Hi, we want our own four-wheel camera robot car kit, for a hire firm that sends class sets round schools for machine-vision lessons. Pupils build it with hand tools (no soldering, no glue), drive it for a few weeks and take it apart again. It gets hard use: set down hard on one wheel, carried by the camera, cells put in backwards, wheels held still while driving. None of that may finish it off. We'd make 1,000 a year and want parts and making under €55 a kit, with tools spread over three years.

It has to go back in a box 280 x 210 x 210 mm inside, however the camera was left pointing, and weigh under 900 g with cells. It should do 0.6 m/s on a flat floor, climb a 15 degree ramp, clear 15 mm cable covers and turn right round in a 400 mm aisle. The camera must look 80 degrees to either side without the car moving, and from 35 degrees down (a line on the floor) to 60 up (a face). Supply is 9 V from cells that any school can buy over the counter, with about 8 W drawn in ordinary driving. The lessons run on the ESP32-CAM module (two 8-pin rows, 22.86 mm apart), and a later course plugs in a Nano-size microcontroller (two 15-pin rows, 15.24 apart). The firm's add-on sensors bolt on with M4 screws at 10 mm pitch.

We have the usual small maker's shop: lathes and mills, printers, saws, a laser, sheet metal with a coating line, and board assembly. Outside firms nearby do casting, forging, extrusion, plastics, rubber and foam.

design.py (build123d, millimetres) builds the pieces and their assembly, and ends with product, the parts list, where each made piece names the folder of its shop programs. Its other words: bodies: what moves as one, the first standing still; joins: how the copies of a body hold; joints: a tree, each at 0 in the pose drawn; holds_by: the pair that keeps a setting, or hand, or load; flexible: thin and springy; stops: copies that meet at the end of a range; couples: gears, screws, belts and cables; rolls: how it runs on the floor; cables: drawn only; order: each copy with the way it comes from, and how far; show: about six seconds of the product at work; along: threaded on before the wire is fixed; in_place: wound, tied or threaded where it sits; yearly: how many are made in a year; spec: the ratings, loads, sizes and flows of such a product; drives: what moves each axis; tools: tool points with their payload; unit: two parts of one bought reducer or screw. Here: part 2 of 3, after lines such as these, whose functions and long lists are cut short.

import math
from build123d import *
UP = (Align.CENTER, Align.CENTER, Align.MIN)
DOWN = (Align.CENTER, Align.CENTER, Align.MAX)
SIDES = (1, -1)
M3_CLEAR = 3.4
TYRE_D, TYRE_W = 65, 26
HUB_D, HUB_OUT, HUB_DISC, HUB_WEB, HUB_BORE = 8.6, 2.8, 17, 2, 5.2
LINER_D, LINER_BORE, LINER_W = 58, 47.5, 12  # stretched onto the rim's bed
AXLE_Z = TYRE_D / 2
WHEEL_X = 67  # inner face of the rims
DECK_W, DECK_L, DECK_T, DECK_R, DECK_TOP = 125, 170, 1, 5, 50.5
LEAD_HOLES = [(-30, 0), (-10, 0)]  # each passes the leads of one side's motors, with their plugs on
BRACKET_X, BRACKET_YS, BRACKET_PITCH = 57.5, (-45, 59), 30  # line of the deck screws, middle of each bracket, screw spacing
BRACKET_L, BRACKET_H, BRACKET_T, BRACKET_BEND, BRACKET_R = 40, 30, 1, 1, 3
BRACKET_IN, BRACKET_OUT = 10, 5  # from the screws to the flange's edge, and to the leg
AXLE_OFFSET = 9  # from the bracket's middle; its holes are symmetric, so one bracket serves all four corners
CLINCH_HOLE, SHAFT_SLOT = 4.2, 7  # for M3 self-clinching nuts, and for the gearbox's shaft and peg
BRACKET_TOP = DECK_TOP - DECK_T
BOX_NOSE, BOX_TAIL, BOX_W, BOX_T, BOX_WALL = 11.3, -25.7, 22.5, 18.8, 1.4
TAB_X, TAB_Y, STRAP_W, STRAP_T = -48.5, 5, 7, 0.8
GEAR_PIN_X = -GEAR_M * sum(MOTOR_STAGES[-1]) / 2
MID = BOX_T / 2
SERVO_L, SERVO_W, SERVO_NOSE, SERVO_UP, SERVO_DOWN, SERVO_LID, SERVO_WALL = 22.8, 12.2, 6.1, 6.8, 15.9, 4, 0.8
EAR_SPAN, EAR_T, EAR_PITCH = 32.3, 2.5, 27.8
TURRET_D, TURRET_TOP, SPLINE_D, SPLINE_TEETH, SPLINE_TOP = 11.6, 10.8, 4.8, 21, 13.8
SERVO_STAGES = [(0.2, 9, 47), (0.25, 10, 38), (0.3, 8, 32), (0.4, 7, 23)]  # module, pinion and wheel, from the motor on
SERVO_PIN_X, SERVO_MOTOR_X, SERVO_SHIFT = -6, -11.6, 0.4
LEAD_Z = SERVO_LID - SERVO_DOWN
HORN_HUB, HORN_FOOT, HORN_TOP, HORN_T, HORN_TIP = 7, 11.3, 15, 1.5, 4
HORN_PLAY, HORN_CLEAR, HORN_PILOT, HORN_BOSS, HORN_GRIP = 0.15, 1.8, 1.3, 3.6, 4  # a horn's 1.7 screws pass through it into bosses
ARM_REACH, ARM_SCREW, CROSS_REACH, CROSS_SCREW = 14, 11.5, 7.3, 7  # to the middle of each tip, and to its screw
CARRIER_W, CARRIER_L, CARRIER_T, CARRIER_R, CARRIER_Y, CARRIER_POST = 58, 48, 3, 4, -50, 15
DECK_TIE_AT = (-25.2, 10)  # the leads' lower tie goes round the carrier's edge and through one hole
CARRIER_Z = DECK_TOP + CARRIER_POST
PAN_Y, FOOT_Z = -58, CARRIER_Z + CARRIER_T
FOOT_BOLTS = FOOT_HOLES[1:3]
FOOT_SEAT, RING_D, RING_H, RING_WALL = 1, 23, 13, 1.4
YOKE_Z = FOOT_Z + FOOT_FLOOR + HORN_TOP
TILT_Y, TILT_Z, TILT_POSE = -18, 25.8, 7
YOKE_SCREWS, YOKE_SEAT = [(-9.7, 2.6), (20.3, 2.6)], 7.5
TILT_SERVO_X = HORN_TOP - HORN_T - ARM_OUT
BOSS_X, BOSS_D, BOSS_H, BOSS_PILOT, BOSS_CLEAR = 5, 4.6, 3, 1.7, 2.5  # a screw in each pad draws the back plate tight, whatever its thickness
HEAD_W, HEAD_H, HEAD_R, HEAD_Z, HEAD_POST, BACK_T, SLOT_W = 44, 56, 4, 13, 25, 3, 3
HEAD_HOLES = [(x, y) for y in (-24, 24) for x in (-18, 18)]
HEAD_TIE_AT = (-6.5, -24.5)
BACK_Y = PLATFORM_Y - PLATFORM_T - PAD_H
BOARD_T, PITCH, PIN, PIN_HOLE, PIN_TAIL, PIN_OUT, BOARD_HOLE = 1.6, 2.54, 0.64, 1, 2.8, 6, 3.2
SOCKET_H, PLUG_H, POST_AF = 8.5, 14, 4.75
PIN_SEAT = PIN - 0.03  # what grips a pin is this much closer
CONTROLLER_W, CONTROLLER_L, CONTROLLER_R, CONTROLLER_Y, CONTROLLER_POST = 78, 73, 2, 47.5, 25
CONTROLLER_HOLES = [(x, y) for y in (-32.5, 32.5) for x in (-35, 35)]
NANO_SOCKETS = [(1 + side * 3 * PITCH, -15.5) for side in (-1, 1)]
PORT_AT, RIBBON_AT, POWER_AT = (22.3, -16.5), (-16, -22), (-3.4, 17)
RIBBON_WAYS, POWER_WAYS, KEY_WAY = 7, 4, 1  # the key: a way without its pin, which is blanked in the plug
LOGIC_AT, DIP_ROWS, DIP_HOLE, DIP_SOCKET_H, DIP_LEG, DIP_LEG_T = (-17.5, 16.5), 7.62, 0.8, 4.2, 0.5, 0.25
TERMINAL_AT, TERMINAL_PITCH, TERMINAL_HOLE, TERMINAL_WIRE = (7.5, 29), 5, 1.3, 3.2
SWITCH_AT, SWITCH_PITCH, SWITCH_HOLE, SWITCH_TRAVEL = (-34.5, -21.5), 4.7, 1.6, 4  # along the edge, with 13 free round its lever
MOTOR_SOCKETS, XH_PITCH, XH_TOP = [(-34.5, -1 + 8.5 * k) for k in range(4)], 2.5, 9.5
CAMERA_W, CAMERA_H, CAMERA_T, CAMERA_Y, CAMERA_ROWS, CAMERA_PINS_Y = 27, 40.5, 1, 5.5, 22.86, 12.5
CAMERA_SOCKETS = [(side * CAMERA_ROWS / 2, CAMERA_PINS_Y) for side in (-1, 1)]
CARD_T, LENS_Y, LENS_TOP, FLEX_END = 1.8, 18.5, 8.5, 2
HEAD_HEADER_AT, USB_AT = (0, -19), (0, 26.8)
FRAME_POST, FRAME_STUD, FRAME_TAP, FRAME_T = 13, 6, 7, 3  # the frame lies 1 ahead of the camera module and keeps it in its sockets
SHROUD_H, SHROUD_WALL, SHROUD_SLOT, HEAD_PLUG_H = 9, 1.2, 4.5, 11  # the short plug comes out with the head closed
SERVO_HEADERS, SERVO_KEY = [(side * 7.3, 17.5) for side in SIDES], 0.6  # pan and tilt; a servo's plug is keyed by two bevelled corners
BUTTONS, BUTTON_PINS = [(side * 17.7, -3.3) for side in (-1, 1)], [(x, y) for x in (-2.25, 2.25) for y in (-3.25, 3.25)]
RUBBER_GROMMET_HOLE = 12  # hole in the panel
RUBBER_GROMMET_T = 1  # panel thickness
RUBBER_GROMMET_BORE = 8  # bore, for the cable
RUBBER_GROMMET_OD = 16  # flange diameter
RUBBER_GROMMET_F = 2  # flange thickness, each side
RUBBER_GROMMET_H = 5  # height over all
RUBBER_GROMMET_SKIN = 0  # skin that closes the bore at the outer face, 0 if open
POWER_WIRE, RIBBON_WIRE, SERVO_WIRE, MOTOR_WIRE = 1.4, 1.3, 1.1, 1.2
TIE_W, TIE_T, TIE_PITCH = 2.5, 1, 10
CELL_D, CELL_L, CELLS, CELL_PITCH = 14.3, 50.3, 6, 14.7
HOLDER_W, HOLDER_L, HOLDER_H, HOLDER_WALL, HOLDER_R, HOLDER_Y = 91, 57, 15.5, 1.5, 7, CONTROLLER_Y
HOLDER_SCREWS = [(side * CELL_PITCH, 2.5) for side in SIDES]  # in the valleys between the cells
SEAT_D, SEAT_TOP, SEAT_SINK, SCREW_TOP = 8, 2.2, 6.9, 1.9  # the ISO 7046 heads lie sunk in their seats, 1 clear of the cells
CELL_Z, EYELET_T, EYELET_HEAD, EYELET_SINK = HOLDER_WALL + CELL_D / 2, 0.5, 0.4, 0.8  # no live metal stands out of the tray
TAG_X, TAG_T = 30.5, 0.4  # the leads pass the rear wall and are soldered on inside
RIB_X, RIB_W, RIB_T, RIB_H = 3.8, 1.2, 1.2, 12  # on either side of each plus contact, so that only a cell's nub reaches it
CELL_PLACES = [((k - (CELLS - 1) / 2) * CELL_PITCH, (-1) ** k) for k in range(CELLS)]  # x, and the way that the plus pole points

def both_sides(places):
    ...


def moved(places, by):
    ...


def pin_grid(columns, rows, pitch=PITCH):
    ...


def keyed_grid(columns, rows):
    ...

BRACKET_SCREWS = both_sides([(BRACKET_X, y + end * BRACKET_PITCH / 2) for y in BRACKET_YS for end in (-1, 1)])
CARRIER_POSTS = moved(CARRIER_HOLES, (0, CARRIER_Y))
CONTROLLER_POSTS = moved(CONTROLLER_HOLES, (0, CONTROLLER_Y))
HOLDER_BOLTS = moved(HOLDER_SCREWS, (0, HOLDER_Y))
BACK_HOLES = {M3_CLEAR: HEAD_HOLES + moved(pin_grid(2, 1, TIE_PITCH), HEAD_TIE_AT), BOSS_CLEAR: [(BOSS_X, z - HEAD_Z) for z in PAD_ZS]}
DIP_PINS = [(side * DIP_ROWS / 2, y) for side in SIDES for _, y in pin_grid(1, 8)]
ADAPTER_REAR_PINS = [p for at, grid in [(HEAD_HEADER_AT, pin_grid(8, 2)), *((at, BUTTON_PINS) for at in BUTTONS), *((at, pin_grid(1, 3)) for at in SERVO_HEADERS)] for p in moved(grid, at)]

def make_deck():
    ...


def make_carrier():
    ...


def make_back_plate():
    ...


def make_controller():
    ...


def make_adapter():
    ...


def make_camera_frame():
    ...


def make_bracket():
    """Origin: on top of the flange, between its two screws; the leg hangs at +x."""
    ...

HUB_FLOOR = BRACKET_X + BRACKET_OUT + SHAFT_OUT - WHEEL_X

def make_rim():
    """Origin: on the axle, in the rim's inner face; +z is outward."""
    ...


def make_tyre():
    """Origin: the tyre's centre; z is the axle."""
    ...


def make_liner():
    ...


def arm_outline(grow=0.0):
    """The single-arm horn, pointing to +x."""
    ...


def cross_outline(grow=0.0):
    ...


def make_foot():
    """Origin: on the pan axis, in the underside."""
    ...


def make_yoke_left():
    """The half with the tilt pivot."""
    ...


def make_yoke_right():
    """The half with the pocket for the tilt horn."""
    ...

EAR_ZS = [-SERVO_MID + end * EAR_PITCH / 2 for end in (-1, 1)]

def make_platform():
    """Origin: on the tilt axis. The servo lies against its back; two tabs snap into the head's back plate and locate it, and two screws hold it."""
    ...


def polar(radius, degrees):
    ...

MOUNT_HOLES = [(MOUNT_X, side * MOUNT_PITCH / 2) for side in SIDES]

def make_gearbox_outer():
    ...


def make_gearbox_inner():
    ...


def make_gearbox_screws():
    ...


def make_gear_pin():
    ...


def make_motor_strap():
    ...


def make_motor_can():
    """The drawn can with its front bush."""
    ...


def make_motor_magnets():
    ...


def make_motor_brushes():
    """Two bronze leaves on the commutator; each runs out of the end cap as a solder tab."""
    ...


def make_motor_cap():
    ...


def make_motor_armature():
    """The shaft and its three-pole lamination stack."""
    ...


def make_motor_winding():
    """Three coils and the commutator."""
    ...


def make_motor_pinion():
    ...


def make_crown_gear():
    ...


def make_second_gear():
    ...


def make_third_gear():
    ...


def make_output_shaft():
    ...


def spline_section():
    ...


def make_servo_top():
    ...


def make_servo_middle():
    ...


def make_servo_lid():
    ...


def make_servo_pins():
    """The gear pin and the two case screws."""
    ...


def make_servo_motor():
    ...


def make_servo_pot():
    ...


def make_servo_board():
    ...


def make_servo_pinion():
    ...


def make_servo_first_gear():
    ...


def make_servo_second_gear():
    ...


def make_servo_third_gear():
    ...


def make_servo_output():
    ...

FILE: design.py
def horn(outline, holes):
    """A horn as fitted: cut to length, with its screws' holes drilled out."""
    with BuildPart() as piece:
        with BuildSketch(Plane.XY.offset(HORN_TOP - HORN_T)):
            add(outline)
            for at, d in holes:
                with Locations(at):
                    Circle(d / 2, mode=Mode.SUBTRACT)
        extrude(amount=HORN_T)
        with Locations((0, 0, HORN_FOOT)):
            Cylinder(HORN_HUB / 2, HORN_TOP - HORN_FOOT, align=UP)
            Cylinder(1.1, HORN_TOP, align=UP, mode=Mode.SUBTRACT)
        with BuildSketch(Plane.XY.offset(HORN_FOOT)):
            add(spline_section())
        extrude(amount=SPLINE_TOP - HORN_FOOT, mode=Mode.SUBTRACT)
    return piece.part


def make_arm_horn():
    return horn(arm_outline(), [((ARM_SCREW, 0), HORN_CLEAR), *(((x, 0), 1) for x in (5.5, 7.5, 9.5, 13.8))])


def make_cross_horn():
    return horn(cross_outline(), [(polar(r, turn), d) for r, d in ((CROSS_SCREW, HORN_CLEAR), (4.8, 1)) for turn in range(0, 360, 90)])


# ---------------------------------------------------------------- bought camera module, in the adapter's plan; z = 0 is its front face

CAMERA_PINS = [p for at in CAMERA_SOCKETS for p in moved(pin_grid(1, 8), at)]


def make_camera_board():
    with BuildPart() as board:
        with BuildSketch():
            with Locations((0, CAMERA_Y)):
                RectangleRounded(CAMERA_W, CAMERA_H, 2)
        extrude(amount=-CAMERA_T)
        with Locations(*[(x, y, -CAMERA_T) for x, y in CAMERA_SOCKETS]):
            Box(PITCH, 8 * PITCH, PITCH, align=DOWN)  # header bars
        with Locations((0, -1.5, -CAMERA_T)):
            Box(18, 25.5, 0.8, align=DOWN)  # radio module
        with Locations((0, FLEX_END, 0)):
            Box(13.6, 2, 1.6, align=UP)  # latch of the flex socket
        with Locations((-7.6, 5.3, 0), (6.6, 5.5, 0), (11.4, -0.2, 0), (-10.6, -0.2, 0)):
            Box(1.4, 2.6, 1, align=UP)  # transistors
        with Locations(*CAMERA_PINS):
            Box(PIN, PIN, 10, mode=Mode.SUBTRACT)
    return board.part


def make_camera_pins():
    """Header pins with their solder joints, and the chip parts' tinned bodies."""
    with BuildPart() as pins:
        with Locations(*CAMERA_PINS):
            Box(PIN, PIN, CAMERA_T + PITCH + PIN_OUT, align=DOWN)
            Cone(0.9, 0.35, 1.1, align=UP)
        with Locations(*[(x, -5.7, 0) for x in (-5.6, -4.5, -3.4, -1.7, -0.6, 3.2)], *[(x, y, 0) for x in (3.9, 5, 8.1, 9.1) for y in (8.4, 5.4)], (-11, -3.6, 0), (-9.9, -3.6, 0)):
            Box(0.6, 1.3, 0.5, align=UP)
        with Locations((0, FLEX_END - 5, 0)):
            with GridLocations(0.5, 0, 24, 1):
                Box(0.25, 1, 0.3, align=UP)  # tails of the flex socket
    return pins.part


def make_camera_shields():
    """The card socket in front and the radio's can behind."""
    with BuildPart() as shields:
        with BuildSketch():
            with Locations((0, 18.3)):
                Rectangle(14.4, 14.4)
            with Locations((-7.2, 11.1)):
                Rectangle(1.6, 3.4, mode=Mode.SUBTRACT)
        extrude(amount=CARD_T)
        with Locations((0, 20.5, 0.4)):
            Box(11.4, 12, 1, align=UP, mode=Mode.SUBTRACT)  # card slot
        with Locations((-6.3, 22, CARD_T), (6.4, 14.8, CARD_T)):
            Box(0.5, 3.6, 0.6, mode=Mode.SUBTRACT)
        with Locations(*[(x, y, 0) for x, y in both_sides([(7.7, 21.3), (7.7, 11.8)])]):
            Box(1.2, 1.8, 0.3, align=UP)
        with Locations((0, 2, -CAMERA_T - 0.8)):
            Box(16, 17, 2.4, align=DOWN)
    return shields.part


def make_lens_block():
    with BuildPart() as block:
        with Locations((0, LENS_Y, CARD_T)):
            Box(8.5, 8.5, 2.6, align=UP)
            Cylinder(4, 5, align=UP)
            Cylinder(3.4, LENS_TOP - CARD_T, align=UP)
        with Locations((0, LENS_Y, LENS_TOP)):
            with PolarLocations(3.5, 6):
                Cylinder(0.6, 2, mode=Mode.SUBTRACT)  # notches for the focusing key
            Cylinder(1.4, 0.8, align=DOWN, mode=Mode.SUBTRACT)
    return block.part


def make_lens():
    with BuildPart() as lens:
        with Locations((0, LENS_Y, LENS_TOP - 0.8)):
            Cylinder(1.4, 0.7, align=UP)
        fillet(lens.edges().sort_by(Axis.Z)[-1], 0.4)
    return lens.part


def make_camera_flex():
    with BuildPart() as flex:
        with BuildSketch(Plane.YZ):
            Polygon((FLEX_END + 1, 1.1), (10.5, CARD_T), (LENS_Y - 4.25, CARD_T), (LENS_Y - 4.25, CARD_T + 0.3), (10.5, CARD_T + 0.3), (FLEX_END + 1, 1.4), align=None)
        extrude(amount=3.1, both=True)
    return flex.part


def make_flex_socket():
    with BuildPart() as socket:
        with Locations((0, FLEX_END - 2.2, 0)):
            Box(17, 4.6, 2, align=UP)
        with Locations((0, FLEX_END, 0)):
            Box(13.6, 2, 2, align=UP, mode=Mode.SUBTRACT)
        with Locations((0, FLEX_END - 1.2, 2)):
            with GridLocations(0.5, 0, 24, 1):
                Box(0.2, 1, 0.6, mode=Mode.SUBTRACT)
    return socket.part


def make_flash_led():
    with BuildPart() as led:
        with Locations((11.3, -4.2, 0)):
            Box(3.4, 3.4, 0.7, align=UP)
            Cone(1.3, 1, 0.9, align=UP)
    return led.part


# ---------------------------------------------------------------- bought connectors; z = 0 is the board's face

def header_pins(columns, rows, grid=pin_grid):
    with BuildPart() as pins:
        with Locations(*[(x, y, -PIN_TAIL) for x, y in grid(columns, rows)]):
            Box(PIN, PIN, PIN_TAIL + PITCH + PIN_OUT, align=UP)
    return pins.part


def header_bar(columns, rows):
    with BuildPart() as bar:
        Box(columns * PITCH, rows * PITCH, PITCH, align=UP)
        chamfer(bar.edges().filter_by(Axis.Z), 0.4)
        with Locations(*pin_grid(columns, rows)):
            Box(PIN_SEAT, PIN_SEAT, PITCH, align=UP, mode=Mode.SUBTRACT)
    return bar.part


def make_head_header():
    """Box header, 2 x 8 ways; the slot in its +x wall takes the plug's rib."""
    width, length = 8.9, 27.9
    with BuildPart() as header:
        Box(width, length, SHROUD_H, align=UP)
        with Locations((0, 0, PITCH)):
            Box(width - 2 * SHROUD_WALL, length - 2 * SHROUD_WALL, SHROUD_H, align=UP, mode=Mode.SUBTRACT)
        chamfer(header.faces().sort_by(Axis.Z)[-1].inner_wires()[0].edges(), 0.5)
        with Locations((width / 2, 0, PITCH)):
            Box(width, SHROUD_SLOT, SHROUD_H, align=UP, mode=Mode.SUBTRACT)
        with Locations(*pin_grid(2, 8)):
            Box(PIN_SEAT, PIN_SEAT, PITCH, align=UP, mode=Mode.SUBTRACT)
    return header.part


def make_servo_header():
    """Three pins in a shroud with the outline of a servo's plug."""
    with BuildPart() as header:
        Box(PITCH + 2 * SHROUD_WALL, 3 * PITCH + 2 * SHROUD_WALL, SHROUD_H, align=UP)
        with BuildSketch(Plane.XY.offset(PITCH)) as mouth:
            Rectangle(PITCH + 0.16, 3 * PITCH + 0.16)
            chamfer(mouth.vertices().group_by(Axis.X)[0], SERVO_KEY + 0.05)
        extrude(amount=SHROUD_H, mode=Mode.SUBTRACT)
        chamfer(header.faces().sort_by(Axis.Z)[-1].inner_wires()[0].edges(), 0.4)
        with Locations(*pin_grid(1, 3)):
            Box(PIN_SEAT, PIN_SEAT, PITCH, align=UP, mode=Mode.SUBTRACT)
    return header.part


def make_logic_socket():
    """DIP-16."""
    with BuildPart() as socket:
        Box(DIP_ROWS + PITCH, 8 * PITCH, DIP_SOCKET_H, align=UP)
        with Locations((0, 0, DIP_SOCKET_H - 1)):
            Box(DIP_ROWS - PITCH, 8 * PITCH, 1, align=UP, mode=Mode.SUBTRACT)
        with Locations(*DIP_PINS):
            Box(DIP_LEG, DIP_LEG, PIN_TAIL, align=DOWN)
            with Locations((0, 0, DIP_SOCKET_H)):
                Box(DIP_LEG_T - 0.03, DIP_LEG - 0.03, 3.4, align=DOWN, mode=Mode.SUBTRACT)  # between the contact springs
    return socket.part


def make_logic_chip():
    with BuildPart() as chip:
        with BuildSketch(Plane.XY.offset(DIP_SOCKET_H + 2.1)):
            Rectangle(6.4, 19.3)
        extrude(amount=1.65, both=True, taper=7)
        with Locations((0, 9.6, DIP_SOCKET_H + 3)):
            Cylinder(0.9, 1, align=UP, mode=Mode.SUBTRACT)  # marks pin 1
    return chip.part


def make_logic_legs():
    chip = make_logic_chip()
    with BuildPart() as legs:
        with Locations(*[(x, y, DIP_SOCKET_H) for x, y in DIP_PINS]):
            Box(DIP_LEG_T, DIP_LEG, 3, align=DOWN)
            Box(DIP_LEG_T, 1.4, 2.2, align=UP)
        with Locations(*[(0, y, DIP_SOCKET_H + 2.2) for _, y in pin_grid(1, 8)]):
            Box(DIP_ROWS, 1.4, DIP_LEG_T, align=DOWN)
        add(chip, mode=Mode.SUBTRACT)
    return legs.part


def socket_strip(ways):
    with BuildPart() as strip:
        Box(2.5, ways * PITCH, SOCKET_H, align=UP)
        with BuildSketch(Plane.XY.offset(SOCKET_H)):
            with Locations(*pin_grid(1, ways)):
                Rectangle(1.5, 1.5)
        extrude(amount=-0.45, taper=45, mode=Mode.SUBTRACT)
        with Locations(*[(x, y, SOCKET_H) for x, y in pin_grid(1, ways)]):
            Box(PIN_SEAT, PIN_SEAT, SOCKET_H, align=DOWN, mode=Mode.SUBTRACT)  # between the contact springs
    return strip.part


def socket_tails(ways):
    with BuildPart() as tails:
        with Locations(*[(x, y, -PIN_TAIL) for x, y in pin_grid(1, ways)]):
            Box(PIN, PIN, PIN_TAIL + SOCKET_H - PIN_OUT - 0.5, align=UP)
    return tails.part


def jumper_plug(columns, rows, grid=pin_grid, height=PLUG_H, bevel=0.0):
    """A crimp housing for 2.54 mm pins; the wires leave at +z."""
    with BuildPart() as plug:
        Box(columns * PITCH - 0.04, rows * PITCH - 0.04, height, align=UP)
        if bevel:
            chamfer(plug.edges().filter_by(Axis.Z).group_by(Axis.X)[0], bevel)
        with Locations(*grid(columns, rows)):
            Box(PIN_SEAT, PIN_SEAT, PIN_OUT + 0.5, align=UP, mode=Mode.SUBTRACT)
            with Locations((0, 0, height)):
                Box(1.7, 1.7, 3, align=DOWN, mode=Mode.SUBTRACT)
        with Locations(*[(math.copysign(columns * PITCH / 2, x), y, 6) for x, y in pin_grid(columns, rows)]):
            Box(0.84, 1.4, 2.5, mode=Mode.SUBTRACT)  # windows of the contacts' catches
    return plug.part


def make_head_plug():
    """Takes the ribbon and both supply pairs."""
    housing = jumper_plug(2, 8, height=HEAD_PLUG_H)
    with BuildPart() as plug:
        add(housing)
        with Locations((PITCH + 0.8, 0, 0)):
            Box(1.8, SHROUD_SLOT - 0.5, 4.5, align=UP)  # polarising rib
    return plug.part


def make_motor_socket():
    """JST XH, 2 ways."""
    with BuildPart() as socket:
        Box(5.7, 7.4, 7, align=UP)
        with Locations((0, 0, 2)):
            Box(4.1, 5.8, 5, align=UP, mode=Mode.SUBTRACT)
            with Locations(*[(2.5, y, 1) for y in (-1.9, 1.9)]):
                Box(1, 1, 4, align=UP, mode=Mode.SUBTRACT)  # keyways
        with Locations(*[(x, y, -PIN_TAIL) for x, y in pin_grid(1, 2, XH_PITCH)]):
            Box(PIN, PIN, PIN_TAIL + 6, align=UP)
    return socket.part


def make_motor_plug():
    with BuildPart() as plug:
        with Locations((0, 0, 2)):
            Box(4.1, 5.8, XH_TOP - 2, align=UP)
            with Locations(*[(2.3, y, 1) for y in (-1.9, 1.9)]):
                Box(0.8, 0.8, 4, align=UP)  # keys
        with Locations(*pin_grid(1, 2, XH_PITCH)):
            Box(PIN_SEAT, PIN_SEAT, 6.2, align=UP, mode=Mode.SUBTRACT)
            with Locations((0, 0, XH_TOP)):
                Box(1.8, 1.8, 2, align=DOWN, mode=Mode.SUBTRACT)
    return plug.part


def make_terminal_housing():
    """The wires enter from +y."""
    with BuildPart() as housing:
        with BuildSketch(Plane.YZ):
            Polygon((-3.6, 0), (4, 0), (4, 6.5), (2.6, 10), (-2.8, 10), (-3.6, 6.5), align=None)
        extrude(amount=TERMINAL_PITCH, both=True)
        with Locations(*pin_grid(2, 1, TERMINAL_PITCH)):
            with Locations((0, 1, TERMINAL_WIRE)):
                Box(3.4, 6, 3.6, mode=Mode.SUBTRACT)
            with Locations((0, 0, 5)):
                Cylinder(1.9, 5, align=UP, mode=Mode.SUBTRACT)
            Cylinder(0.5, 2, align=UP, mode=Mode.SUBTRACT)
    return housing.part


def make_terminal_clamps():
    with BuildPart() as clamps:
        with Locations(*pin_grid(2, 1, TERMINAL_PITCH)):
            with Locations((0, 0, TERMINAL_WIRE)):
                Box(3.4, 4, 3.6)
                Box(2.4, 4, 2.2, mode=Mode.SUBTRACT)
            with Locations((0, 0, 5)):
                Cylinder(1.8, 3.6, align=UP)
            with Locations((0, 0, 8.6)):
                Box(0.7, 4, 1.6, mode=Mode.SUBTRACT)
            with Locations((0, 0, 1.4)):
                Cylinder(0.5, 4.6, align=DOWN)
    return clamps.part


def make_switch_body():
    with BuildPart() as body:
        Box(12.7, 6.9, 8, align=UP)
        with Locations((0, 0, 8)):
            Box(4 + SWITCH_TRAVEL, 3.2, 2, align=DOWN, mode=Mode.SUBTRACT)
        with Locations(*pin_grid(3, 1, SWITCH_PITCH)):
            Box(1.2, 0.6, 3.2, align=DOWN)
    return body.part


def make_switch_lever():
    with BuildPart() as lever:
        with Locations((-SWITCH_TRAVEL / 2, 0, 6.05)):
            Box(4, 3, 6, align=UP)
    return lever.part


def make_button():
    with BuildPart() as button:
        Box(6, 6, 3.5, align=UP)
        Cylinder(1.75, 5, align=UP)
        with Locations(*[(x, y, -PIN_TAIL) for x, y in BUTTON_PINS]):
            Box(PIN, PIN, PIN_TAIL + 2, align=UP)
    return button.part


def make_usb_socket():
    """USB Micro-B; its mouth faces +y."""
    with BuildPart() as socket:
        with BuildSketch(Plane.XZ.offset(-2.8)):
            Polygon((-2.8, 0), (2.8, 0), (3.75, 1), (3.75, 2.5), (-3.75, 2.5), (-3.75, 1), align=None)
        extrude(amount=5.4)
        with BuildSketch(Plane.XZ.offset(-2.8)):
            Polygon((-2.7, 0.3), (2.7, 0.3), (3.45, 1.1), (3.45, 2.2), (-3.45, 2.2), (-3.45, 1.1), align=None)
            with Locations((0, 1.6)):
                Rectangle(5, 0.6, mode=Mode.SUBTRACT)
        extrude(amount=3.5, mode=Mode.SUBTRACT)
    return socket.part


def make_solder_joints():
    """The fillets on the adapter's front, round the pins of the headers and the buttons."""
    with BuildPart() as joints:
        with Locations(*ADAPTER_REAR_PINS):
            Cone(0.95, 0.55, 0.9, align=UP)
            Box(PIN, PIN, 2, mode=Mode.SUBTRACT)
    return joints.part


# ---------------------------------------------------------------- bought battery holder and fasteners

SPRING_SEATS = [Location((x, -way * (HOLDER_L / 2 - HOLDER_WALL), CELL_Z), (-90 * way, 0, 0)) for x, way in CELL_PLACES]
EYELETS = [Location((x, way * (HOLDER_L / 2 - HOLDER_WALL), CELL_Z), (-90 * way, 0, 0)) for x, way in [*CELL_PLACES, (CELL_PLACES[-1][0], 1)]]


def make_holder_tray():
    inside = HOLDER_L - 2 * HOLDER_WALL
    with BuildPart() as tray:
        Box(HOLDER_W, HOLDER_L, HOLDER_H, align=UP)
        fillet(tray.edges().filter_by(Axis.Y).group_by(Axis.Z)[-1], HOLDER_R)
        with BuildSketch(Plane.XZ):
            with Locations((0, CELL_Z)):
                SlotCenterToCenter((CELLS - 1) * CELL_PITCH + 0.2, CELL_D)
                Rectangle((CELLS - 1) * CELL_PITCH + 0.2 + CELL_D, HOLDER_H, align=(Align.CENTER, Align.MIN))
            with Locations((0, CELL_Z + 3.5)):
                Rectangle(HOLDER_W + 1, HOLDER_H, align=(Align.CENTER, Align.MIN))
        extrude(amount=inside / 2, both=True, mode=Mode.SUBTRACT)
        with Locations((0, 0, HOLDER_WALL)):
            with GridLocations(2 * CELL_PITCH, 0, 3, 1):
                Box(1.2, inside, 3.5, align=UP)  # ribs between the cells
        with Locations(*[(x + side * RIB_X, way * (inside - RIB_T) / 2, HOLDER_WALL) for x, way in CELL_PLACES for side in SIDES]):
            Box(RIB_W, RIB_T, RIB_H, align=UP)  # a backward cell's flat end stops at these
        with Locations(*[(x, way * (inside - EYELET_T - 0.1) / 2, CELL_Z) for x, way in CELL_PLACES]):
            Box(10, EYELET_T + 0.1, 3, mode=Mode.SUBTRACT)  # lets the links pass under them
        with Locations(*[(x, y, SEAT_TOP) for x, y in HOLDER_SCREWS]):
            Cylinder(SEAT_D / 2, SEAT_TOP, align=DOWN)
            CounterSinkHole(M3_CLEAR / 2, SEAT_SINK / 2, SEAT_TOP, counter_sink_angle=90)
        with Locations(*EYELETS):
            with Locations((0, 0, HOLDER_WALL)):
                CounterBoreHole(1.2, 1.9, EYELET_SINK, HOLDER_WALL)
        with BuildSketch(Plane.XZ.offset(-HOLDER_L / 2)):
            with Locations(*both_sides([(TAG_X, CELL_Z)])):
                Circle(POWER_WIRE / 2 + 0.1)
        extrude(amount=HOLDER_WALL, mode=Mode.SUBTRACT)
    return tray.part


def contact_spring():
    """A conical spring as fitted, drawn 0.3 into the cell that it presses; its axis is z."""
    wire = 0.7
    height = HOLDER_L - 2 * HOLDER_WALL - EYELET_T - CELL_L + 0.3 - wire
    coil = Helix(pitch=height / 3, height=height, radius=4.5, center=(0, 0, wire / 2), cone_angle=-45)
    with BuildPart() as spring:
        with BuildSketch(Plane(coil @ 0, z_dir=coil % 0)):
            Circle(wire / 2)
        sweep(path=coil, is_frenet=True)
    return spring.part


def make_holder_contacts():
    """Each cell is gripped between an eyelet at its plus pole and a spring; links join them in series, to two solder tags inside the tray."""
    spring, last = contact_spring(), CELL_PLACES[-1][0]
    with BuildPart() as contacts:
        with Locations(*EYELETS):
            Cylinder(2.6, EYELET_T, align=DOWN)
            Cylinder(1.2, HOLDER_WALL - EYELET_SINK, align=UP)
            with Locations((0, 0, HOLDER_WALL - EYELET_SINK)):
                Cylinder(1.7, EYELET_HEAD, align=UP)
        for seat in SPRING_SEATS:
            with Locations(seat):
                add(spring)
                Box(CELL_PITCH if seat.position.X < last - 1 else 4.6, 1, EYELET_T, align=(Align.MIN, Align.CENTER, Align.MIN))
        with Locations(*[(side * (last + TAG_X - 1) / 2, HOLDER_L / 2 - HOLDER_WALL - TAG_T / 2, CELL_Z) for side in SIDES]):
            Box(last - TAG_X + 1, TAG_T, 2.6)
        with Locations(*EYELETS):
            Cylinder(0.9, 3, align=UP, mode=Mode.SUBTRACT)
    return contacts.part


def make_cell():
    with BuildPart() as cell:
        Cylinder(CELL_D / 2, CELL_L - 1.2, align=UP)
        chamfer(cell.edges().filter_by(GeomType.CIRCLE), 0.4)
        Cylinder(2.55, CELL_L, align=UP)
    return cell.part


def make_rubber_grommet_grommet():
    with BuildPart() as grommet:
        with Locations((0, 0, RUBBER_GROMMET_F / 2), (0, 0, -RUBBER_GROMMET_T - RUBBER_GROMMET_F / 2)):
            Cylinder(RUBBER_GROMMET_OD / 2, RUBBER_GROMMET_F)
        fillet(grommet.edges(), 0.4 * RUBBER_GROMMET_F)
        with Locations((0, 0, -RUBBER_GROMMET_T / 2)):
            Cylinder(RUBBER_GROMMET_HOLE / 2, RUBBER_GROMMET_T)  # the groove that the panel sits in
        with Locations((0, 0, RUBBER_GROMMET_F - RUBBER_GROMMET_SKIN)):
            Cylinder(RUBBER_GROMMET_BORE / 2, RUBBER_GROMMET_H - RUBBER_GROMMET_SKIN, align=(Align.CENTER, Align.CENTER, Align.MAX), mode=Mode.SUBTRACT)
        rims = grommet.edges().filter_by(GeomType.CIRCLE).filter_by(lambda e: abs(e.radius - RUBBER_GROMMET_BORE / 2) < 0.01).sort_by(Axis.Z)
        fillet(rims[:1] if RUBBER_GROMMET_SKIN else rims, 0.2 * RUBBER_GROMMET_F)
    return grommet.part


def cable_tie(sheet, bundle):
    """Drawn shut round a strip of sheet, whose face is z = 0, over wires that run along y."""
    with BuildPart() as tie:
        with BuildSketch(Plane.XZ):
            with Locations((0, (bundle - sheet) / 2)):
                RectangleRounded(TIE_PITCH, sheet + bundle + 2 * TIE_T, 0.3 + TIE_T)
                RectangleRounded(TIE_PITCH - 2 * TIE_T, sheet + bundle, 0.3, mode=Mode.SUBTRACT)
        extrude(amount=TIE_W / 2, both=True)
        with BuildSketch(Plane.YZ.offset(TIE_PITCH / 2 - TIE_T / 2)):  # the ratchet head
            RectangleRounded(4.7, 5, 1, align=(Align.CENTER, Align.MIN))
        extrude(amount=3.6)
    return tie.part


def pan_screw(d, length, head, height, point=0.0):
    """A cross-recessed pan head screw; with a point it cuts its own thread."""
    tip = [(0.1 * d, -length), (d / 2, point - length)] if point else [(0.38 * d, -length), (d / 2, 0.12 * d - length)]
    with BuildPart() as screw:
        with BuildSketch(Plane.XZ):
            with BuildLine():
                Polyline((0.29 * head, height), (0, height), (0, -length), *tip, (d / 2, 0), (head / 2, 0), (head / 2, 0.42 * height))
                RadiusArc((head / 2, 0.42 * height), (0.29 * head, height), -0.42 * head)
            make_face()
        revolve(axis=Axis.Z)
        with BuildSketch(Plane.XZ, Plane.YZ):
            Polygon((-0.5 * d, height), (-0.15 * d, 0.25 * height), (0.15 * d, 0.25 * height), (0.5 * d, height), align=None)
        extrude(amount=0.12 * d, both=True, mode=Mode.SUBTRACT)
    return screw.part


def countersunk_screw(d, length, head, height):
    """ISO 7046, cross-recessed; z = 0 is the top of its head."""
    with BuildPart() as screw:
        with BuildSketch(Plane.XZ):
            Polygon((0, 0), (0, -length), (0.38 * d, -length), (d / 2, 0.12 * d - length), (d / 2, -height), (head / 2, (head - d) / 2 - height), (head / 2, 0), align=None)
        revolve(axis=Axis.Z)
        with BuildSketch(Plane.XZ, Plane.YZ):
            Polygon((-0.5 * d, 0), (-0.15 * d, -height), (0.15 * d, -height), (0.5 * d, 0), align=None)
        extrude(amount=0.12 * d, both=True, mode=Mode.SUBTRACT)
    return screw.part


def tapping_screw(d, length):
    return pan_screw(d, length, 1.9 * d, 0.83 * d, 0.8 * d)


def hexagon(flats, length, thread, depth):
    """A nut or a standoff, tapped from both ends."""
    with BuildPart() as piece:
        Cylinder(0.59 * flats, length, align=UP)
        chamfer(piece.edges().filter_by(GeomType.CIRCLE), 0.08 * flats)
        with BuildSketch():
            RegularPolygon(flats / 2, 6, major_radius=False)
        extrude(amount=length, mode=Mode.INTERSECT)
        with Locations((0, 0, 0), (0, 0, length - depth)):
            Cylinder(thread / 2, depth, align=UP, mode=Mode.SUBTRACT)
    return piece.part


def make_camera_standoff():
    """Male-female: its stud holds the adapter board, and the frame's screw goes in at the front."""
    with BuildPart() as piece:
        with BuildSketch():
            RegularPolygon(POST_AF / 2, 6, major_radius=False)
        extrude(amount=FRAME_POST)
        Cylinder(1.5, FRAME_STUD, align=DOWN)
        chamfer(piece.edges().filter_by(GeomType.CIRCLE).sort_by(Axis.Z)[0], 0.3)
        with Locations((0, 0, FRAME_POST)):
            Cylinder(1.5, FRAME_TAP, align=DOWN, mode=Mode.SUBTRACT)
    return piece.part


def make_lock_nut():
    """ISO 10511, M3."""
    nut = hexagon(5.5, 2.4, 3, 2.4)
    with BuildPart() as lock_nut:
        add(nut)
        with Locations((0, 0, 2.4)):
            Cone(2.6, 2.2, 1.6, align=UP)
            Cylinder(1.5, 1.6, align=UP, mode=Mode.SUBTRACT)
    return lock_nut.part


def make_clinch_nut():
    with BuildPart() as nut:
        Cylinder(3.15, 1.5, align=UP)
        Cylinder(CLINCH_HOLE / 2, 0.9, align=DOWN)
        Cylinder(1.5, 4, mode=Mode.SUBTRACT)
    return nut.part


# ---------------------------------------------------------------- places

FLIP = Rot(0, 180, 0)
CORNERS = {"front left": (1, -1), "front right": (-1, -1), "rear left": (1, 1), "rear right": (-1, 1)}  # side, end
AXLES = [(side, end, BRACKET_YS[end > 0] + end * AXLE_OFFSET) for side, end in CORNERS.values()]
BRACKETS = [Location((side * BRACKET_X, BRACKET_YS[end > 0], BRACKET_TOP), 90 - 90 * side) for side, end, _ in AXLES]
DRIVES = [Plane((side * (BRACKET_X + BRACKET_OUT), y, AXLE_Z), (0, end, 0), (-side, 0, 0)).location for side, end, y in AXLES]
RIMS = [Plane((side * WHEEL_X, y, AXLE_Z), (0, -1, 0), (side, 0, 0)).location for side, _, y in AXLES]
TYRES = [Plane((side * (WHEEL_X + TYRE_W / 2), y, AXLE_Z), (0, -1, 0), (-side, 0, 0)).location for side, _, y in AXLES]  # four like wheels, so the treads of the two sides point opposite ways
HOLDER = Pos(0, HOLDER_Y, DECK_TOP)
CONTROLLER = Pos(0, CONTROLLER_Y, DECK_TOP + CONTROLLER_POST + BOARD_T)  # its upper face
FOOT = Pos(0, PAN_Y, FOOT_Z)
YOKE = Pos(0, PAN_Y, YOKE_Z)
TILT = YOKE * Pos(0, TILT_Y, TILT_Z)
HEAD = TILT * Rot(-TILT_POSE, 0, 0)
PAN_SERVO = YOKE * Plane((0, 0, 0), (0, -1, 0), (0, 0, -1)).location
TILT_SERVO = HEAD * Plane((TILT_SERVO_X, 0, 0), (0, 0, -1), (-1, 0, 0)).location
ARM_HORN = TILT * Plane((TILT_SERVO_X, 0, 0), (0, 1, 0), (-1, 0, 0)).location
BACK_PLATE = HEAD * Plane((0, BACK_Y, HEAD_Z), (1, 0, 0), (0, -1, 0)).location
ADAPTER = BACK_PLATE * Pos(0, 0, BACK_T + HEAD_POST)  # its rear face
CAMERA = ADAPTER * Pos(0, 0, BOARD_T + SOCKET_H + PITCH + CAMERA_T)
CAMERA_FRAME = ADAPTER * Pos(0, 0, BOARD_T + FRAME_POST)
HEAD_HEADER = ADAPTER * Pos(*HEAD_HEADER_AT) * FLIP * Rot(0, 0, 90)
HEAD_PLUG = HEAD_HEADER * Pos(0, 0, PITCH)
PAN_PLUG, TILT_PLUG = (ADAPTER * Pos(*at, -PITCH) * FLIP for at in SERVO_HEADERS)
POWER_PLUGS = [CONTROLLER * Pos(*at, PITCH) for at in moved(pin_grid(2, 1), POWER_AT)]
RIBBON_PLUG = CONTROLLER * Pos(*RIBBON_AT, PITCH)
SWITCH = CONTROLLER * Pos(*SWITCH_AT) * Rot(0, 0, 90)
DECK_TIE = Pos(0, CARRIER_Y, FOOT_Z) * Pos(*DECK_TIE_AT) * Rot(0, 0, 180)
HEAD_TIE = BACK_PLATE * Pos(*HEAD_TIE_AT, BACK_T)

# Turns of each servo gear for one of the output, from the output back to the motor
SERVO_TURNS = [math.prod(-wheel / pinion for _, pinion, wheel in SERVO_STAGES[k:]) for k in (4, 3, 2, 1, 0)]
SERVO_AXES = [0, SERVO_PIN_X, 0, SERVO_PIN_X, SERVO_MOTOR_X]
TILT_OUTPUT = (-90 - TILT_POSE) % (360 / SPLINE_TEETH)  # the arm horn sits on the nearest tooth of the spline


def servo_gears(k):
    return [case * Pos(SERVO_AXES[k], 0, 0) * Rot(0, 0, turn * SERVO_TURNS[k]) for case, turn in ((PAN_SERVO, 0), (TILT_SERVO, TILT_OUTPUT))]


if __name__ == "__main__":
    def at_each(piece, places):
        return [place * piece for place in places]

    m3x6, m3x25, m3_nut, post = pan_screw(3, 6, 5.6, 2.4), pan_screw(3, 25, 5.6, 2.4), hexagon(5.5, 2.4, 3, 2.4), hexagon(POST_AF, CONTROLLER_POST, 3, 8)
    on_pin, servos = [drive * Pos(GEAR_PIN_X, 0, 0) for drive in DRIVES], [PAN_SERVO, TILT_SERVO]
    mounts = [drive * Pos(x, y) for drive in DRIVES for x, y in MOUNT_HOLES]
    nano_places, motor_places = [CONTROLLER * Pos(*at) for at in NANO_SOCKETS], [CONTROLLER * Pos(*at) for at in MOTOR_SOCKETS]
    servo_places = [plug * Pos(0, 0, -PITCH) for plug in (PAN_PLUG, TILT_PLUG)]
    socket_places = [ADAPTER * Pos(*at, BOARD_T) for at in CAMERA_SOCKETS]
    assembly = Compound(children=[
        Pos(0, 0, BRACKET_TOP) * make_deck(),  # Deck-1
        *at_each(make_bracket(), BRACKETS),  # Motor bracket
        *at_each(make_clinch_nut(), [place * Pos(0, end * BRACKET_PITCH / 2, -BRACKET_T) * FLIP for place in BRACKETS for end in (-1, 1)]),  # Clinch nut
        *at_each(m3x6, [Pos(x, y, DECK_TOP) for x, y in BRACKET_SCREWS]),  # Bracket screw
        *at_each(make_rubber_grommet_grommet(), [Pos(x, y, DECK_TOP) for x, y in LEAD_HOLES]),  # Grommet
        *at_each(make_gearbox_outer(), DRIVES),  # Gearbox outer half
        *at_each(make_gearbox_inner(), DRIVES),  # Gearbox inner half
        *at_each(make_gearbox_screws(), DRIVES),  # Gearbox ties
        *at_each(make_gear_pin(), DRIVES),  # Gear pin
        *at_each(make_motor_strap(), DRIVES),  # Motor strap
        *at_each(make_motor_can(), DRIVES),  # Motor can
        *at_each(make_motor_magnets(), DRIVES),  # Motor magnets
        *at_each(make_motor_cap(), DRIVES),  # Motor end cap
        *at_each(make_motor_brushes(), DRIVES),  # Motor brushes

        *at_each(make_motor_armature(), DRIVES),  # Motor armature
        *at_each(make_motor_winding(), DRIVES),  # Motor winding
        *at_each(make_motor_pinion(), DRIVES),  # Motor pinion
        *at_each(make_crown_gear(), on_pin),  # Crown gear
        *at_each(make_second_gear(), DRIVES),  # Second gear
        *at_each(make_third_gear(), on_pin),  # Third gear
        *at_each(make_output_shaft(), DRIVES),  # Output shaft
        *at_each(m3x25, [place * Pos(0, 0, -BRACKET_T) * FLIP for place in mounts]),  # Motor screw
        *at_each(make_lock_nut(), [place * Pos(0, 0, BOX_T) for place in mounts]),  # Motor nut
        *at_each(make_rim(), RIMS),  # Rim
        *at_each(make_tyre(), TYRES),  # Tyre
        *at_each(make_liner(), [place * Pos(0, 0, -LINER_W / 2) for place in TYRES]),  # Tyre liner
        *at_each(tapping_screw(2.2, 6.5), [place * Pos(0, 0, HUB_FLOOR + HUB_WEB) for place in RIMS]),  # Wheel screw
        HOLDER * make_holder_tray(),  # Battery holder-1
        HOLDER * make_holder_contacts(),  # Holder contacts-1
        *at_each(make_cell(), [HOLDER * seat * Pos(0, 0, HOLDER_L - 2 * HOLDER_WALL - EYELET_T - CELL_L) for seat in SPRING_SEATS]),  # Cell
        *at_each(countersunk_screw(3, 6, 5.5, 1.65), [Pos(x, y, DECK_TOP + SCREW_TOP) for x, y in HOLDER_BOLTS]),  # Holder screw
        *at_each(m3_nut, [Pos(x, y, BRACKET_TOP) * FLIP for x, y in HOLDER_BOLTS]),  # Holder nut
        *at_each(post, [Pos(x, y, DECK_TOP) for x, y in CONTROLLER_POSTS]),  # Controller standoff
        *at_each(hexagon(POST_AF, CARRIER_POST, 3, CARRIER_POST / 2), [Pos(x, y, DECK_TOP) for x, y in CARRIER_POSTS]),  # Carrier standoff
        *at_each(m3x6, [Pos(x, y, BRACKET_TOP) * FLIP for x, y in CONTROLLER_POSTS + CARRIER_POSTS]),  # Standoff screw
        CONTROLLER * Pos(0, 0, -BOARD_T) * make_controller(),  # Controller board-1
        *at_each(m3x6, [CONTROLLER * Pos(*at) for at in CONTROLLER_HOLES]),  # Controller screw
        *at_each(socket_strip(15), nano_places),  # Nano socket
        *at_each(socket_tails(15), nano_places),  # Nano socket contacts
        CONTROLLER * Pos(*PORT_AT) * header_bar(2, 8),  # Port header-1
        CONTROLLER * Pos(*PORT_AT) * header_pins(2, 8),  # Port header pins-1
        CONTROLLER * Pos(*RIBBON_AT) * header_bar(1, RIBBON_WAYS),  # Signal header-1
        CONTROLLER * Pos(*RIBBON_AT) * header_pins(1, RIBBON_WAYS, keyed_grid),  # Signal header pins-1
        CONTROLLER * Pos(*POWER_AT) * header_bar(2, POWER_WAYS),  # Power header-1
        CONTROLLER * Pos(*POWER_AT) * header_pins(2, POWER_WAYS, keyed_grid),  # Power header pins-1
        CONTROLLER * Pos(*LOGIC_AT) * make_logic_socket(),  # Logic socket-1
        CONTROLLER * Pos(*LOGIC_AT) * make_logic_chip(),  # Logic chip-1
        CONTROLLER * Pos(*LOGIC_AT) * make_logic_legs(),  # Logic chip legs-1
        CONTROLLER * Pos(*TERMINAL_AT) * make_terminal_housing(),  # Battery terminal-1
        CONTROLLER * Pos(*TERMINAL_AT) * make_terminal_clamps(),  # Battery terminal clamps-1
        SWITCH * make_switch_body(),  # Power switch-1
        SWITCH * make_switch_lever(),  # Power switch lever-1
        *at_each(make_motor_socket(), motor_places),  # Motor socket
        *at_each(make_motor_plug(), motor_places),  # Motor plug
        *at_each(jumper_plug(1, POWER_WAYS, keyed_grid), POWER_PLUGS),  # Power plug
        *at_each(jumper_plug(1, 3, bevel=SERVO_KEY), [PAN_PLUG, TILT_PLUG]),  # Servo plug
        RIBBON_PLUG * jumper_plug(1, RIBBON_WAYS, keyed_grid),  # Ribbon plug-1
        HEAD_PLUG * make_head_plug(),  # Head plug-1
        DECK_TIE * cable_tie(CARRIER_T, POWER_WIRE + RIBBON_WIRE),  # Deck tie-1
        HEAD_TIE * cable_tie(BACK_T, POWER_WIRE + RIBBON_WIRE + SERVO_WIRE),  # Head tie-1
        Pos(0, CARRIER_Y, CARRIER_Z) * make_carrier(),  # Carrier-1
        *at_each(pan_screw(3, 8, 7.5, 2), [Pos(x, y, FOOT_Z) for x, y in CARRIER_POSTS]),  # Carrier screw
        FOOT * make_foot(),  # Pan foot-1
        *at_each(pan_screw(2, 6, 4, 1.6), [FOOT * Pos(x, y, FOOT_SEAT) for x, y in FOOT_BOLTS]),  # Foot screw
        *at_each(hexagon(4, 1.6, 2, 1.6), [FOOT * Pos(x, y, -CARRIER_T) * FLIP for x, y in FOOT_BOLTS]),  # Foot nut
        PAN_SERVO * make_cross_horn(),  # Cross horn-1
        ARM_HORN * make_arm_horn(),  # Arm horn-1
        *at_each(tapping_screw(1.7, 5), [PAN_SERVO * Pos(polar(CROSS_SCREW, turn)) * Pos(0, 0, HORN_TOP - HORN_T) * FLIP for turn in range(0, 360, 90)]),  # Cross horn screw
        ARM_HORN * Pos(ARM_SCREW, 0, HORN_TOP) * tapping_screw(1.7, 5),  # Arm horn screw-1
        *at_each(tapping_screw(2, 6), [place * Pos(0, 0, HORN_TOP) for place in (PAN_SERVO, ARM_HORN)]),  # Spline screw
        *at_each(make_servo_top(), servos),  # Servo top
        *at_each(make_servo_middle(), servos),  # Servo case
        *at_each(make_servo_lid(), servos),  # Servo lid
        *at_each(make_servo_pins(), servos),  # Servo pins
        *at_each(make_servo_motor(), servos),  # Servo motor
        *at_each(make_servo_pot(), servos),  # Servo potentiometer
        *at_each(make_servo_board(), servos),  # Servo electronics
        *at_each(make_servo_output(), servo_gears(0)),  # Servo output
        *at_each(make_servo_third_gear(), servo_gears(1)),  # Servo third gear
        *at_each(make_servo_second_gear(), servo_gears(2)),  # Servo second gear
        *at_each(make_servo_first_gear(), servo_gears(3)),  # Servo first gear
        *at_each(make_servo_pinion(), servo_gears(4)),  # Servo pinion
        YOKE * make_yoke_left(),  # Yoke left-1
        YOKE * make_yoke_right(),  # Yoke right-1
        *at_each(tapping_screw(2, 16), [YOKE * Pos(YOKE_SEAT, y, z) * Rot(0, 90, 0) for y, z in YOKE_SCREWS]),  # Yoke screw
        HEAD * make_platform(),  # Tilt platform-1
        *at_each(tapping_screw(2, 6.5), [TILT_SERVO * Pos(-z, 0, EAR_T) for z in EAR_ZS]),  # Ear screw
        BACK_PLATE * make_back_plate(),  # Head back plate-1
        *at_each(tapping_screw(2.2, 9.5), [BACK_PLATE * Pos(x, y, BACK_T) for x, y in BACK_HOLES[BOSS_CLEAR]]),  # Platform screw
        *at_each(post, [BACK_PLATE * Pos(x, y, BACK_T) for x, y in HEAD_HOLES]),  # Head spacer
        *at_each(m3x6, [BACK_PLATE * Pos(x, y) * FLIP for x, y in HEAD_HOLES]),  # Head rear screw
        *at_each(make_camera_standoff(), [ADAPTER * Pos(x, y, BOARD_T) for x, y in HEAD_HOLES]),  # Camera standoff
        CAMERA_FRAME * make_camera_frame(),  # Camera frame-1
        *at_each(m3x6, [CAMERA_FRAME * Pos(x, y, FRAME_T) for x, y in HEAD_HOLES]),  # Head front screw
        ADAPTER * make_adapter(),  # Adapter board-1
        ADAPTER * Pos(0, 0, BOARD_T) * make_solder_joints(),  # Solder joints-1
        *at_each(socket_strip(8), socket_places),  # Camera socket
        *at_each(socket_tails(8), socket_places),  # Camera socket contacts
        HEAD_HEADER * make_head_header(),  # Head header-1
        HEAD_HEADER * header_pins(2, 8),  # Head header pins-1
        *at_each(make_servo_header(), servo_places),  # Servo header
        *at_each(header_pins(1, 3), servo_places),  # Servo header pins
        *at_each(make_button(), [ADAPTER * Pos(*at) * FLIP for at in BUTTONS]),  # Button
        ADAPTER * Pos(*USB_AT) * FLIP * make_usb_socket(),  # USB socket-1
        CAMERA * make_camera_board(),  # Camera module-1
        CAMERA * make_camera_pins(),  # Camera pins-1
        CAMERA * make_camera_shields(),  # Camera card socket-1
        CAMERA * make_lens_block(),  # Camera lens block-1
        CAMERA * make_lens(),  # Camera lens-1
        CAMERA * make_camera_flex(),  # Camera flex-1
        CAMERA * make_flex_socket(),  # Camera flex socket-1
        CAMERA * make_flash_led(),  # Camera flash-1
    ])


# ---------------------------------------------------------------- wiring

def spot(place, x=0.0, y=0.0, z=0.0):
    return (place * Pos(x, y, z)).position


def way(place, x=0.0, y=0.0, z=0.0):
    return spot(place, x, y, z) - spot(place)


def laid(route):
    """A stop is (body, point, the way across the wires); an end also gives the wires' pitch, or the place of each, and their heading. Fills in what the others leave open."""
    points, stops = [Vector(stop[1]) for stop in route], []
    for k, (body, _, across, *end) in enumerate(route):
        pitch, heading = end or (None, (points[k + 1] - points[k]).normalized() + (points[k] - points[k - 1]).normalized())
        heading = Vector(heading).normalized()
        stops.append((body, points[k], (Vector(across) - heading * Vector(across).dot(heading)).normalized(), pitch, heading))
    return stops


def beside(stops, aside, under):
    return [(body, point + across * aside + across.cross(heading) * under, across, pitch, heading) for body, point, across, pitch, heading in stops]


def wires(colours, d, route):
    """Wires side by side along one route."""
    def through(i):
        for body, point, across, pitch, heading in laid(route):
            aside = pitch[i] if isinstance(pitch, list) else (pitch or d) * (i - (len(colours) - 1) / 2)
            yield [body, [round(v, 2) for v in point + across * aside], [round(v, 3) for v in heading]]

    return [{"d": d, "finish": f"{colour} plastic", "through": list(through(i))} for i, colour in enumerate(colours)]


X, Y, Z = (1, 0, 0), (0, 1, 0), (0, 0, 1)
FORWARD, BACKWARD, UPWARD = way(HEAD, y=-1), way(HEAD, y=1), way(HEAD, z=1)
SERVO_LEAD, POWER_PAIR, RIBBON = ("#5a3320", "#d9381e", "#f59a1b"), ("black", "#d9482e"), ("#3aa66a", "#f2d12b", "#f58a1f", "#d9381e", "#6b4030", "#d8d8d8")

# Between the lower tie and the head's, the ribbon and both supply pairs hang free over 133 mm; pan 90 with tilt 90 takes 123 of it.
BOW = laid([
    ("frame", spot(DECK_TIE, y=-12, z=5), X, None, (0, -1, 0)), ("frame", spot(DECK_TIE, z=POWER_WIRE + RIBBON_WIRE / 2), X, None, (0, -1, 0)),
    ("frame", (-28, -48, 77), (1, -0.2, 0)), ("frame", (-34, -46, 87), (1, 0, 0.4)), ("frame", (-39, -46, 98), (1, 0.3, 0.2)), ("frame", (-38, -54, 104), (1, 0.3, 0)),
    ("frame", (-34, -62, 98), (1, 0.3, 0.3)), ("frame", (-27, -61, 86), (1, 0, 0.4)),
    ("frame", (-18, -65, 77), X), ("yoke", (-11, -77, 81), X), ("yoke", (-7, -89, 92), X),
    ("head", spot(HEAD_TIE, z=SERVO_WIRE + RIBBON_WIRE / 2), X, None, UPWARD)])


def into_head_plug(first, ways, row):
    """A quarter turn from the head's tie, then straight in; from way first on, counted toward +x; row 1 is the upper one."""
    mouth = spot(HEAD_PLUG, row * PITCH / 2, (first + (ways - 1) / 2 - 3.5) * PITCH, HEAD_PLUG_H)
    return [("head", mouth + BACKWARD * (3.5 - row), X, PITCH, FORWARD), ("head", mouth + FORWARD * 2, X, PITCH, FORWARD)]


def supply_pair(k, route):
    """From the controller by that route to the lower tie, under the ribbon at the ties and beside it at the foot, to the head's plug."""
    aside, under = (2 * k - 1) * POWER_WIRE, (POWER_WIRE + RIBBON_WIRE) / 2
    return wires(POWER_PAIR, POWER_WIRE, [("frame", spot(POWER_PLUGS[k], z=PLUG_H - 1), Y, (POWER_WAYS - 1) * PITCH, Z), *route, *beside(BOW[:8], aside, under),
                                          *beside(BOW[8:11], aside - 5.5, under), *beside(BOW[11:], aside, under), *into_head_plug(2 * k, 2, -1)])


def servo_lead(side, plug, route):
    """By that route to the head's tie, up along the back plate and into its plug."""
    tie, mouth = spot(HEAD_TIE, side * 1.5 * SERVO_WIRE, 0, SERVO_WIRE / 2), spot(plug, z=PLUG_H)
    return wires(SERVO_LEAD, SERVO_WIRE, [*route, ("head", tie - UPWARD * 5, X, None, UPWARD), ("head", tie + UPWARD * 9, X, None, UPWARD),
                                          ("head", mouth + BACKWARD * 4.8 - UPWARD * 8, BACKWARD, None, UPWARD), ("head", mouth + FORWARD * 2, UPWARD, PITCH, FORWARD)])


def on_yoke(x, y, z, across):
    return "yoke", spot(YOKE, x, y, z), across


def motor_leads(drive, hole, socket, lane):
    tabs, inward, top = spot(drive, TAB_X, 0, MID + 10), way(drive, z=1), spot(CONTROLLER, *socket, XH_TOP - 1)
    x, y = hole[0], hole[1] + math.copysign(1.5, tabs.Y)
    return wires(POWER_PAIR, MOTOR_WIRE, [  # red goes to the same tab of every motor, so the two wheels of a side turn together
        ("frame", tabs, way(drive, y=1), 2 * TAB_Y, inward), ("frame", (x + 8 if inward.X < 0 else x - 2, (tabs.Y + y) / 2, 37), Y),
        ("frame", (x, y, DECK_TOP - 5), Y, None, Z), ("frame", (x, y, DECK_TOP + 3), Y, None, Z), ("frame", (x - 8, y + 2, 61 + 3 * (lane % 2)), Y),
        ("frame", (-44 - 1.4 * lane, 11 - lane, 64 + lane), (0, 1, 1)), ("frame", (-49 - 1.4 * lane, 30, 67), Z), ("frame", (-50 - 1.4 * lane, top.Y - 5, 77), (0, -1, 1)),
        ("frame", (-42, top.Y, 93), (0, -1, 0), 2, X), ("frame", top, (0, -1, 0), XH_PITCH, (0, 0, -1))])


def battery_lead(colour, side):
    tag, end = spot(HOLDER, side * TAG_X, HOLDER_L / 2 - HOLDER_WALL, CELL_Z), spot(CONTROLLER, TERMINAL_AT[0] + side * TERMINAL_PITCH / 2, TERMINAL_AT[1], TERMINAL_WIRE)
    return wires([colour], POWER_WIRE, [("frame", tag, Z, None, Y), ("frame", tag + Vector(0, 2, 0), Z, None, Y), ("frame", tag + Vector(-side * 5, 10, 3), Z),
                                        ("frame", (end.X + side * 8, 93, 71), Y), ("frame", (end.X + side * 2, 90, end.Z - 1.5), X),
                                        ("frame", end + Vector(0, 5, 0), Z, None, (0, -1, 0)), ("frame", end, Z, None, (0, -1, 0))])


# Battery rail: 9 V from six AA cells (1.2 ohm when fresh), by the two battery leads to the terminal, a resettable fuse (2 A for good, 3.5 A trips it) and two MOSFETs back to back,
#   which block a crossed battery and which the power switch turns on. The switch so stops every drive, and carries no load itself.
#   The loads' peaks add up to 5.5 A, which terminal, MOSFETs and tracks bear. But a comparator chops the wheels' drive whenever the rail sinks to 5.6 V,
#   so the cells give 3 A at most and the 5 V rail always comes first: all four wheels blocked get 0.7 A each on fresh cells and 0.45 A at 1.3 V a cell.
# 5 V rail, 3 A, from an LMR33630 that holds it from 5.4 V up: the controller's logic; the camera (0.3 A) by one pair of wires; both servos (0.7 A each at stall) by the other.
# USB, 5 V 0.5 A, fused: the camera and its serial chip only. A diode parts them from the 5 V rail, so that no drive runs with the power switch off.
#   A TVS array at the socket clamps both data lines and the 5 V.
# Wheel motors (1 A at stall): one bridge of a DRV8833 each (1.5 A for good, set to limit at 1.1 A), by a pair of leads through a grommet to a keyed socket.
#   The camera's processor sets speed and direction of each side by the ribbon; a module in the controller's sockets takes over through the logic chip, and shares no wire with it.
# Servos: 5 V and pulses from two keyed headers on the adapter, by their own three-wire leads, which leave the yoke through the right arm's window; each reads its own potentiometer.
CABLES = [
    *battery_lead(POWER_PAIR[1], -1), *battery_lead(POWER_PAIR[0], 1),
    *(wire for lane, k in enumerate((1, 0, 3, 2)) for wire in motor_leads(DRIVES[k], LEAD_HOLES[lane % 2], MOTOR_SOCKETS[lane], lane)),
    *supply_pair(0, [("frame", (-1, 66, 103), (0, 1, 0), 2.5, (0.7, 0, 0.7)), ("frame", (12, 61, 102.5), (0, 1, -0.5)), ("frame", (28, 52, 90), (0, 1, -0.5)), ("frame", (38, 42, 83.5), (0, 0, -1)),
                     ("frame", (42.5, 31, 77), (0, 0, -1)), ("frame", (39, 23, 70.5), (0, 0, -1)), ("frame", (29, 20, 69.5), (0, 0, -1)), ("frame", (20, 9, 71.5), (0, 0, -1)),
                     ("frame", (9, 0, 78.5), (0, 0, -1)), ("frame", (2, -10, 78), (0, -1, -1)), ("frame", (-1, -16, 67), (0, -1, 0)), ("frame", (-10, -14, 60), (0, -1, 0)),
                     ("frame", (-23, -16, 65), (1, -1, 0))]),
    *supply_pair(1, [("frame", (3, 63, 99.5), (0, 1, 0), 2.5, (1, -0.3, 0.2)), ("frame", (17, 57, 97), (0, 1, 0)), ("frame", (30, 49, 93), (0, 1, -0.5)), ("frame", (41, 40, 85), (0, 0, -1)),
                     ("frame", (45, 30, 76), (0, 0, -1)), ("frame", (40.5, 21.5, 68), (0, 0, -1)), ("frame", (29, 18, 67.5), (0, 0, -1)), ("frame", (19, 12, 63), (0, 0, -1)),
                     ("frame", (12, -2, 58), (0, 0, -1)), ("frame", (5, -14, 53), (0, -1, -0.5)), ("frame", (-9, -18, 55), (0, -1, 0)), ("frame", (-20, -19, 65), (1, -1, 0))]),
    *wires(RIBBON, RIBBON_WIRE, [("frame", spot(RIBBON_PLUG, z=PLUG_H - 1), Y, [y for _, y in keyed_grid(1, RIBBON_WAYS)], Z), ("frame", (-14, 22.5, 105), (0.4, 1, 0.3)),
                                 ("frame", (-7, 13, 109), (1, 1, 0.6)), ("frame", (-1, 4, 103), (1, 0.5, 0.3)), ("frame", (-3, -3, 92), X), ("frame", (-11, -9, 81), (1, -0.4, 0)),
                                 ("frame", (-21, -18, 75), (1, -0.5, 0)), *BOW, *into_head_plug(0, 6, 1)]),
    *servo_lead(1, PAN_PLUG, [("yoke", spot(PAN_SERVO, SERVO_NOSE - 0.5, 0, LEAD_Z), X, None, way(PAN_SERVO, x=1)), on_yoke(-4.5, -11.5, 12, (0.3, -1, 0.6)), on_yoke(-11, -7.5, 12.5, (0, -0.5, 1)),
                              on_yoke(-16, -3, 13.2, Z), on_yoke(-22.5, -5, 10, (1, 0, 1)), on_yoke(-24, -10, 1, X), on_yoke(-20, -16, -6, X), on_yoke(-12, -24, -3, X), on_yoke(-6, -30, 4, X)]),
    *servo_lead(-1, TILT_PLUG, [("head", spot(TILT_SERVO, SERVO_NOSE - 0.5, 0, LEAD_Z), BACKWARD, None, way(TILT_SERVO, x=1)), ("head", spot(HEAD, 7, 2, -11), (0, 1, 1)),
                                on_yoke(1, -11, 15.5, Z), on_yoke(-8.5, -7.5, 16.2, Z), on_yoke(-16, -3, 17, Z), on_yoke(-24, -6, 16, Z), on_yoke(-28.5, -18, 10, (1, 0, 1)),
                                on_yoke(-31.5, -28, -2, X), on_yoke(-34, -30, -14.5, (1, 1, 0)), on_yoke(-32.5, -30, -24.5, (0.3, 1, 0)), on_yoke(-27, -30, -29.5, Y),
                                on_yoke(-20.5, -30, -24.5, (0.3, 1, 0)), on_yoke(-17, -30, -15.5, (0.5, 1, 0)), on_yoke(-14, -29, -3, (1, 1, 0)), on_yoke(-10, -31, 5, X)])]


# ---------------------------------------------------------------- product

def copies(name, *numbers):
    return [f"{name}-{k}" for k in numbers]


def each(names, *numbers):
    return [f"{name}-{k}" for k in numbers for name in names]


def unit(bought, parts):
    return {name: {"bought": bought, "material": material, "finish": finish, "grams": grams} for name, (material, finish, grams) in parts.items()}


def standoff(length, finish):
    depth = min(8, length / 2)
    return {"bought": f"hexagon standoff M3 x {length}, female-female, {POST_AF} across flats, brass", "material": "brass", "finish": finish, "grams": round(0.135 * length, 1),
            "threads": [{"male": False, "d": 3, "pitch": 0.5, "from": [0, 0, a], "to": [0, 0, b]} for a, b in ((0, depth), (length, length - depth))]}


def put(names, side=None, travel=30):
    return {"put": [names] if isinstance(names, str) else names, **({"from": list(side), "travel": travel} if side else {})}


YELLOW, WHITE, BLACK, BLUE = "#f2cf1d plastic", "white plastic", "black plastic", "#1c2fb8 plastic"
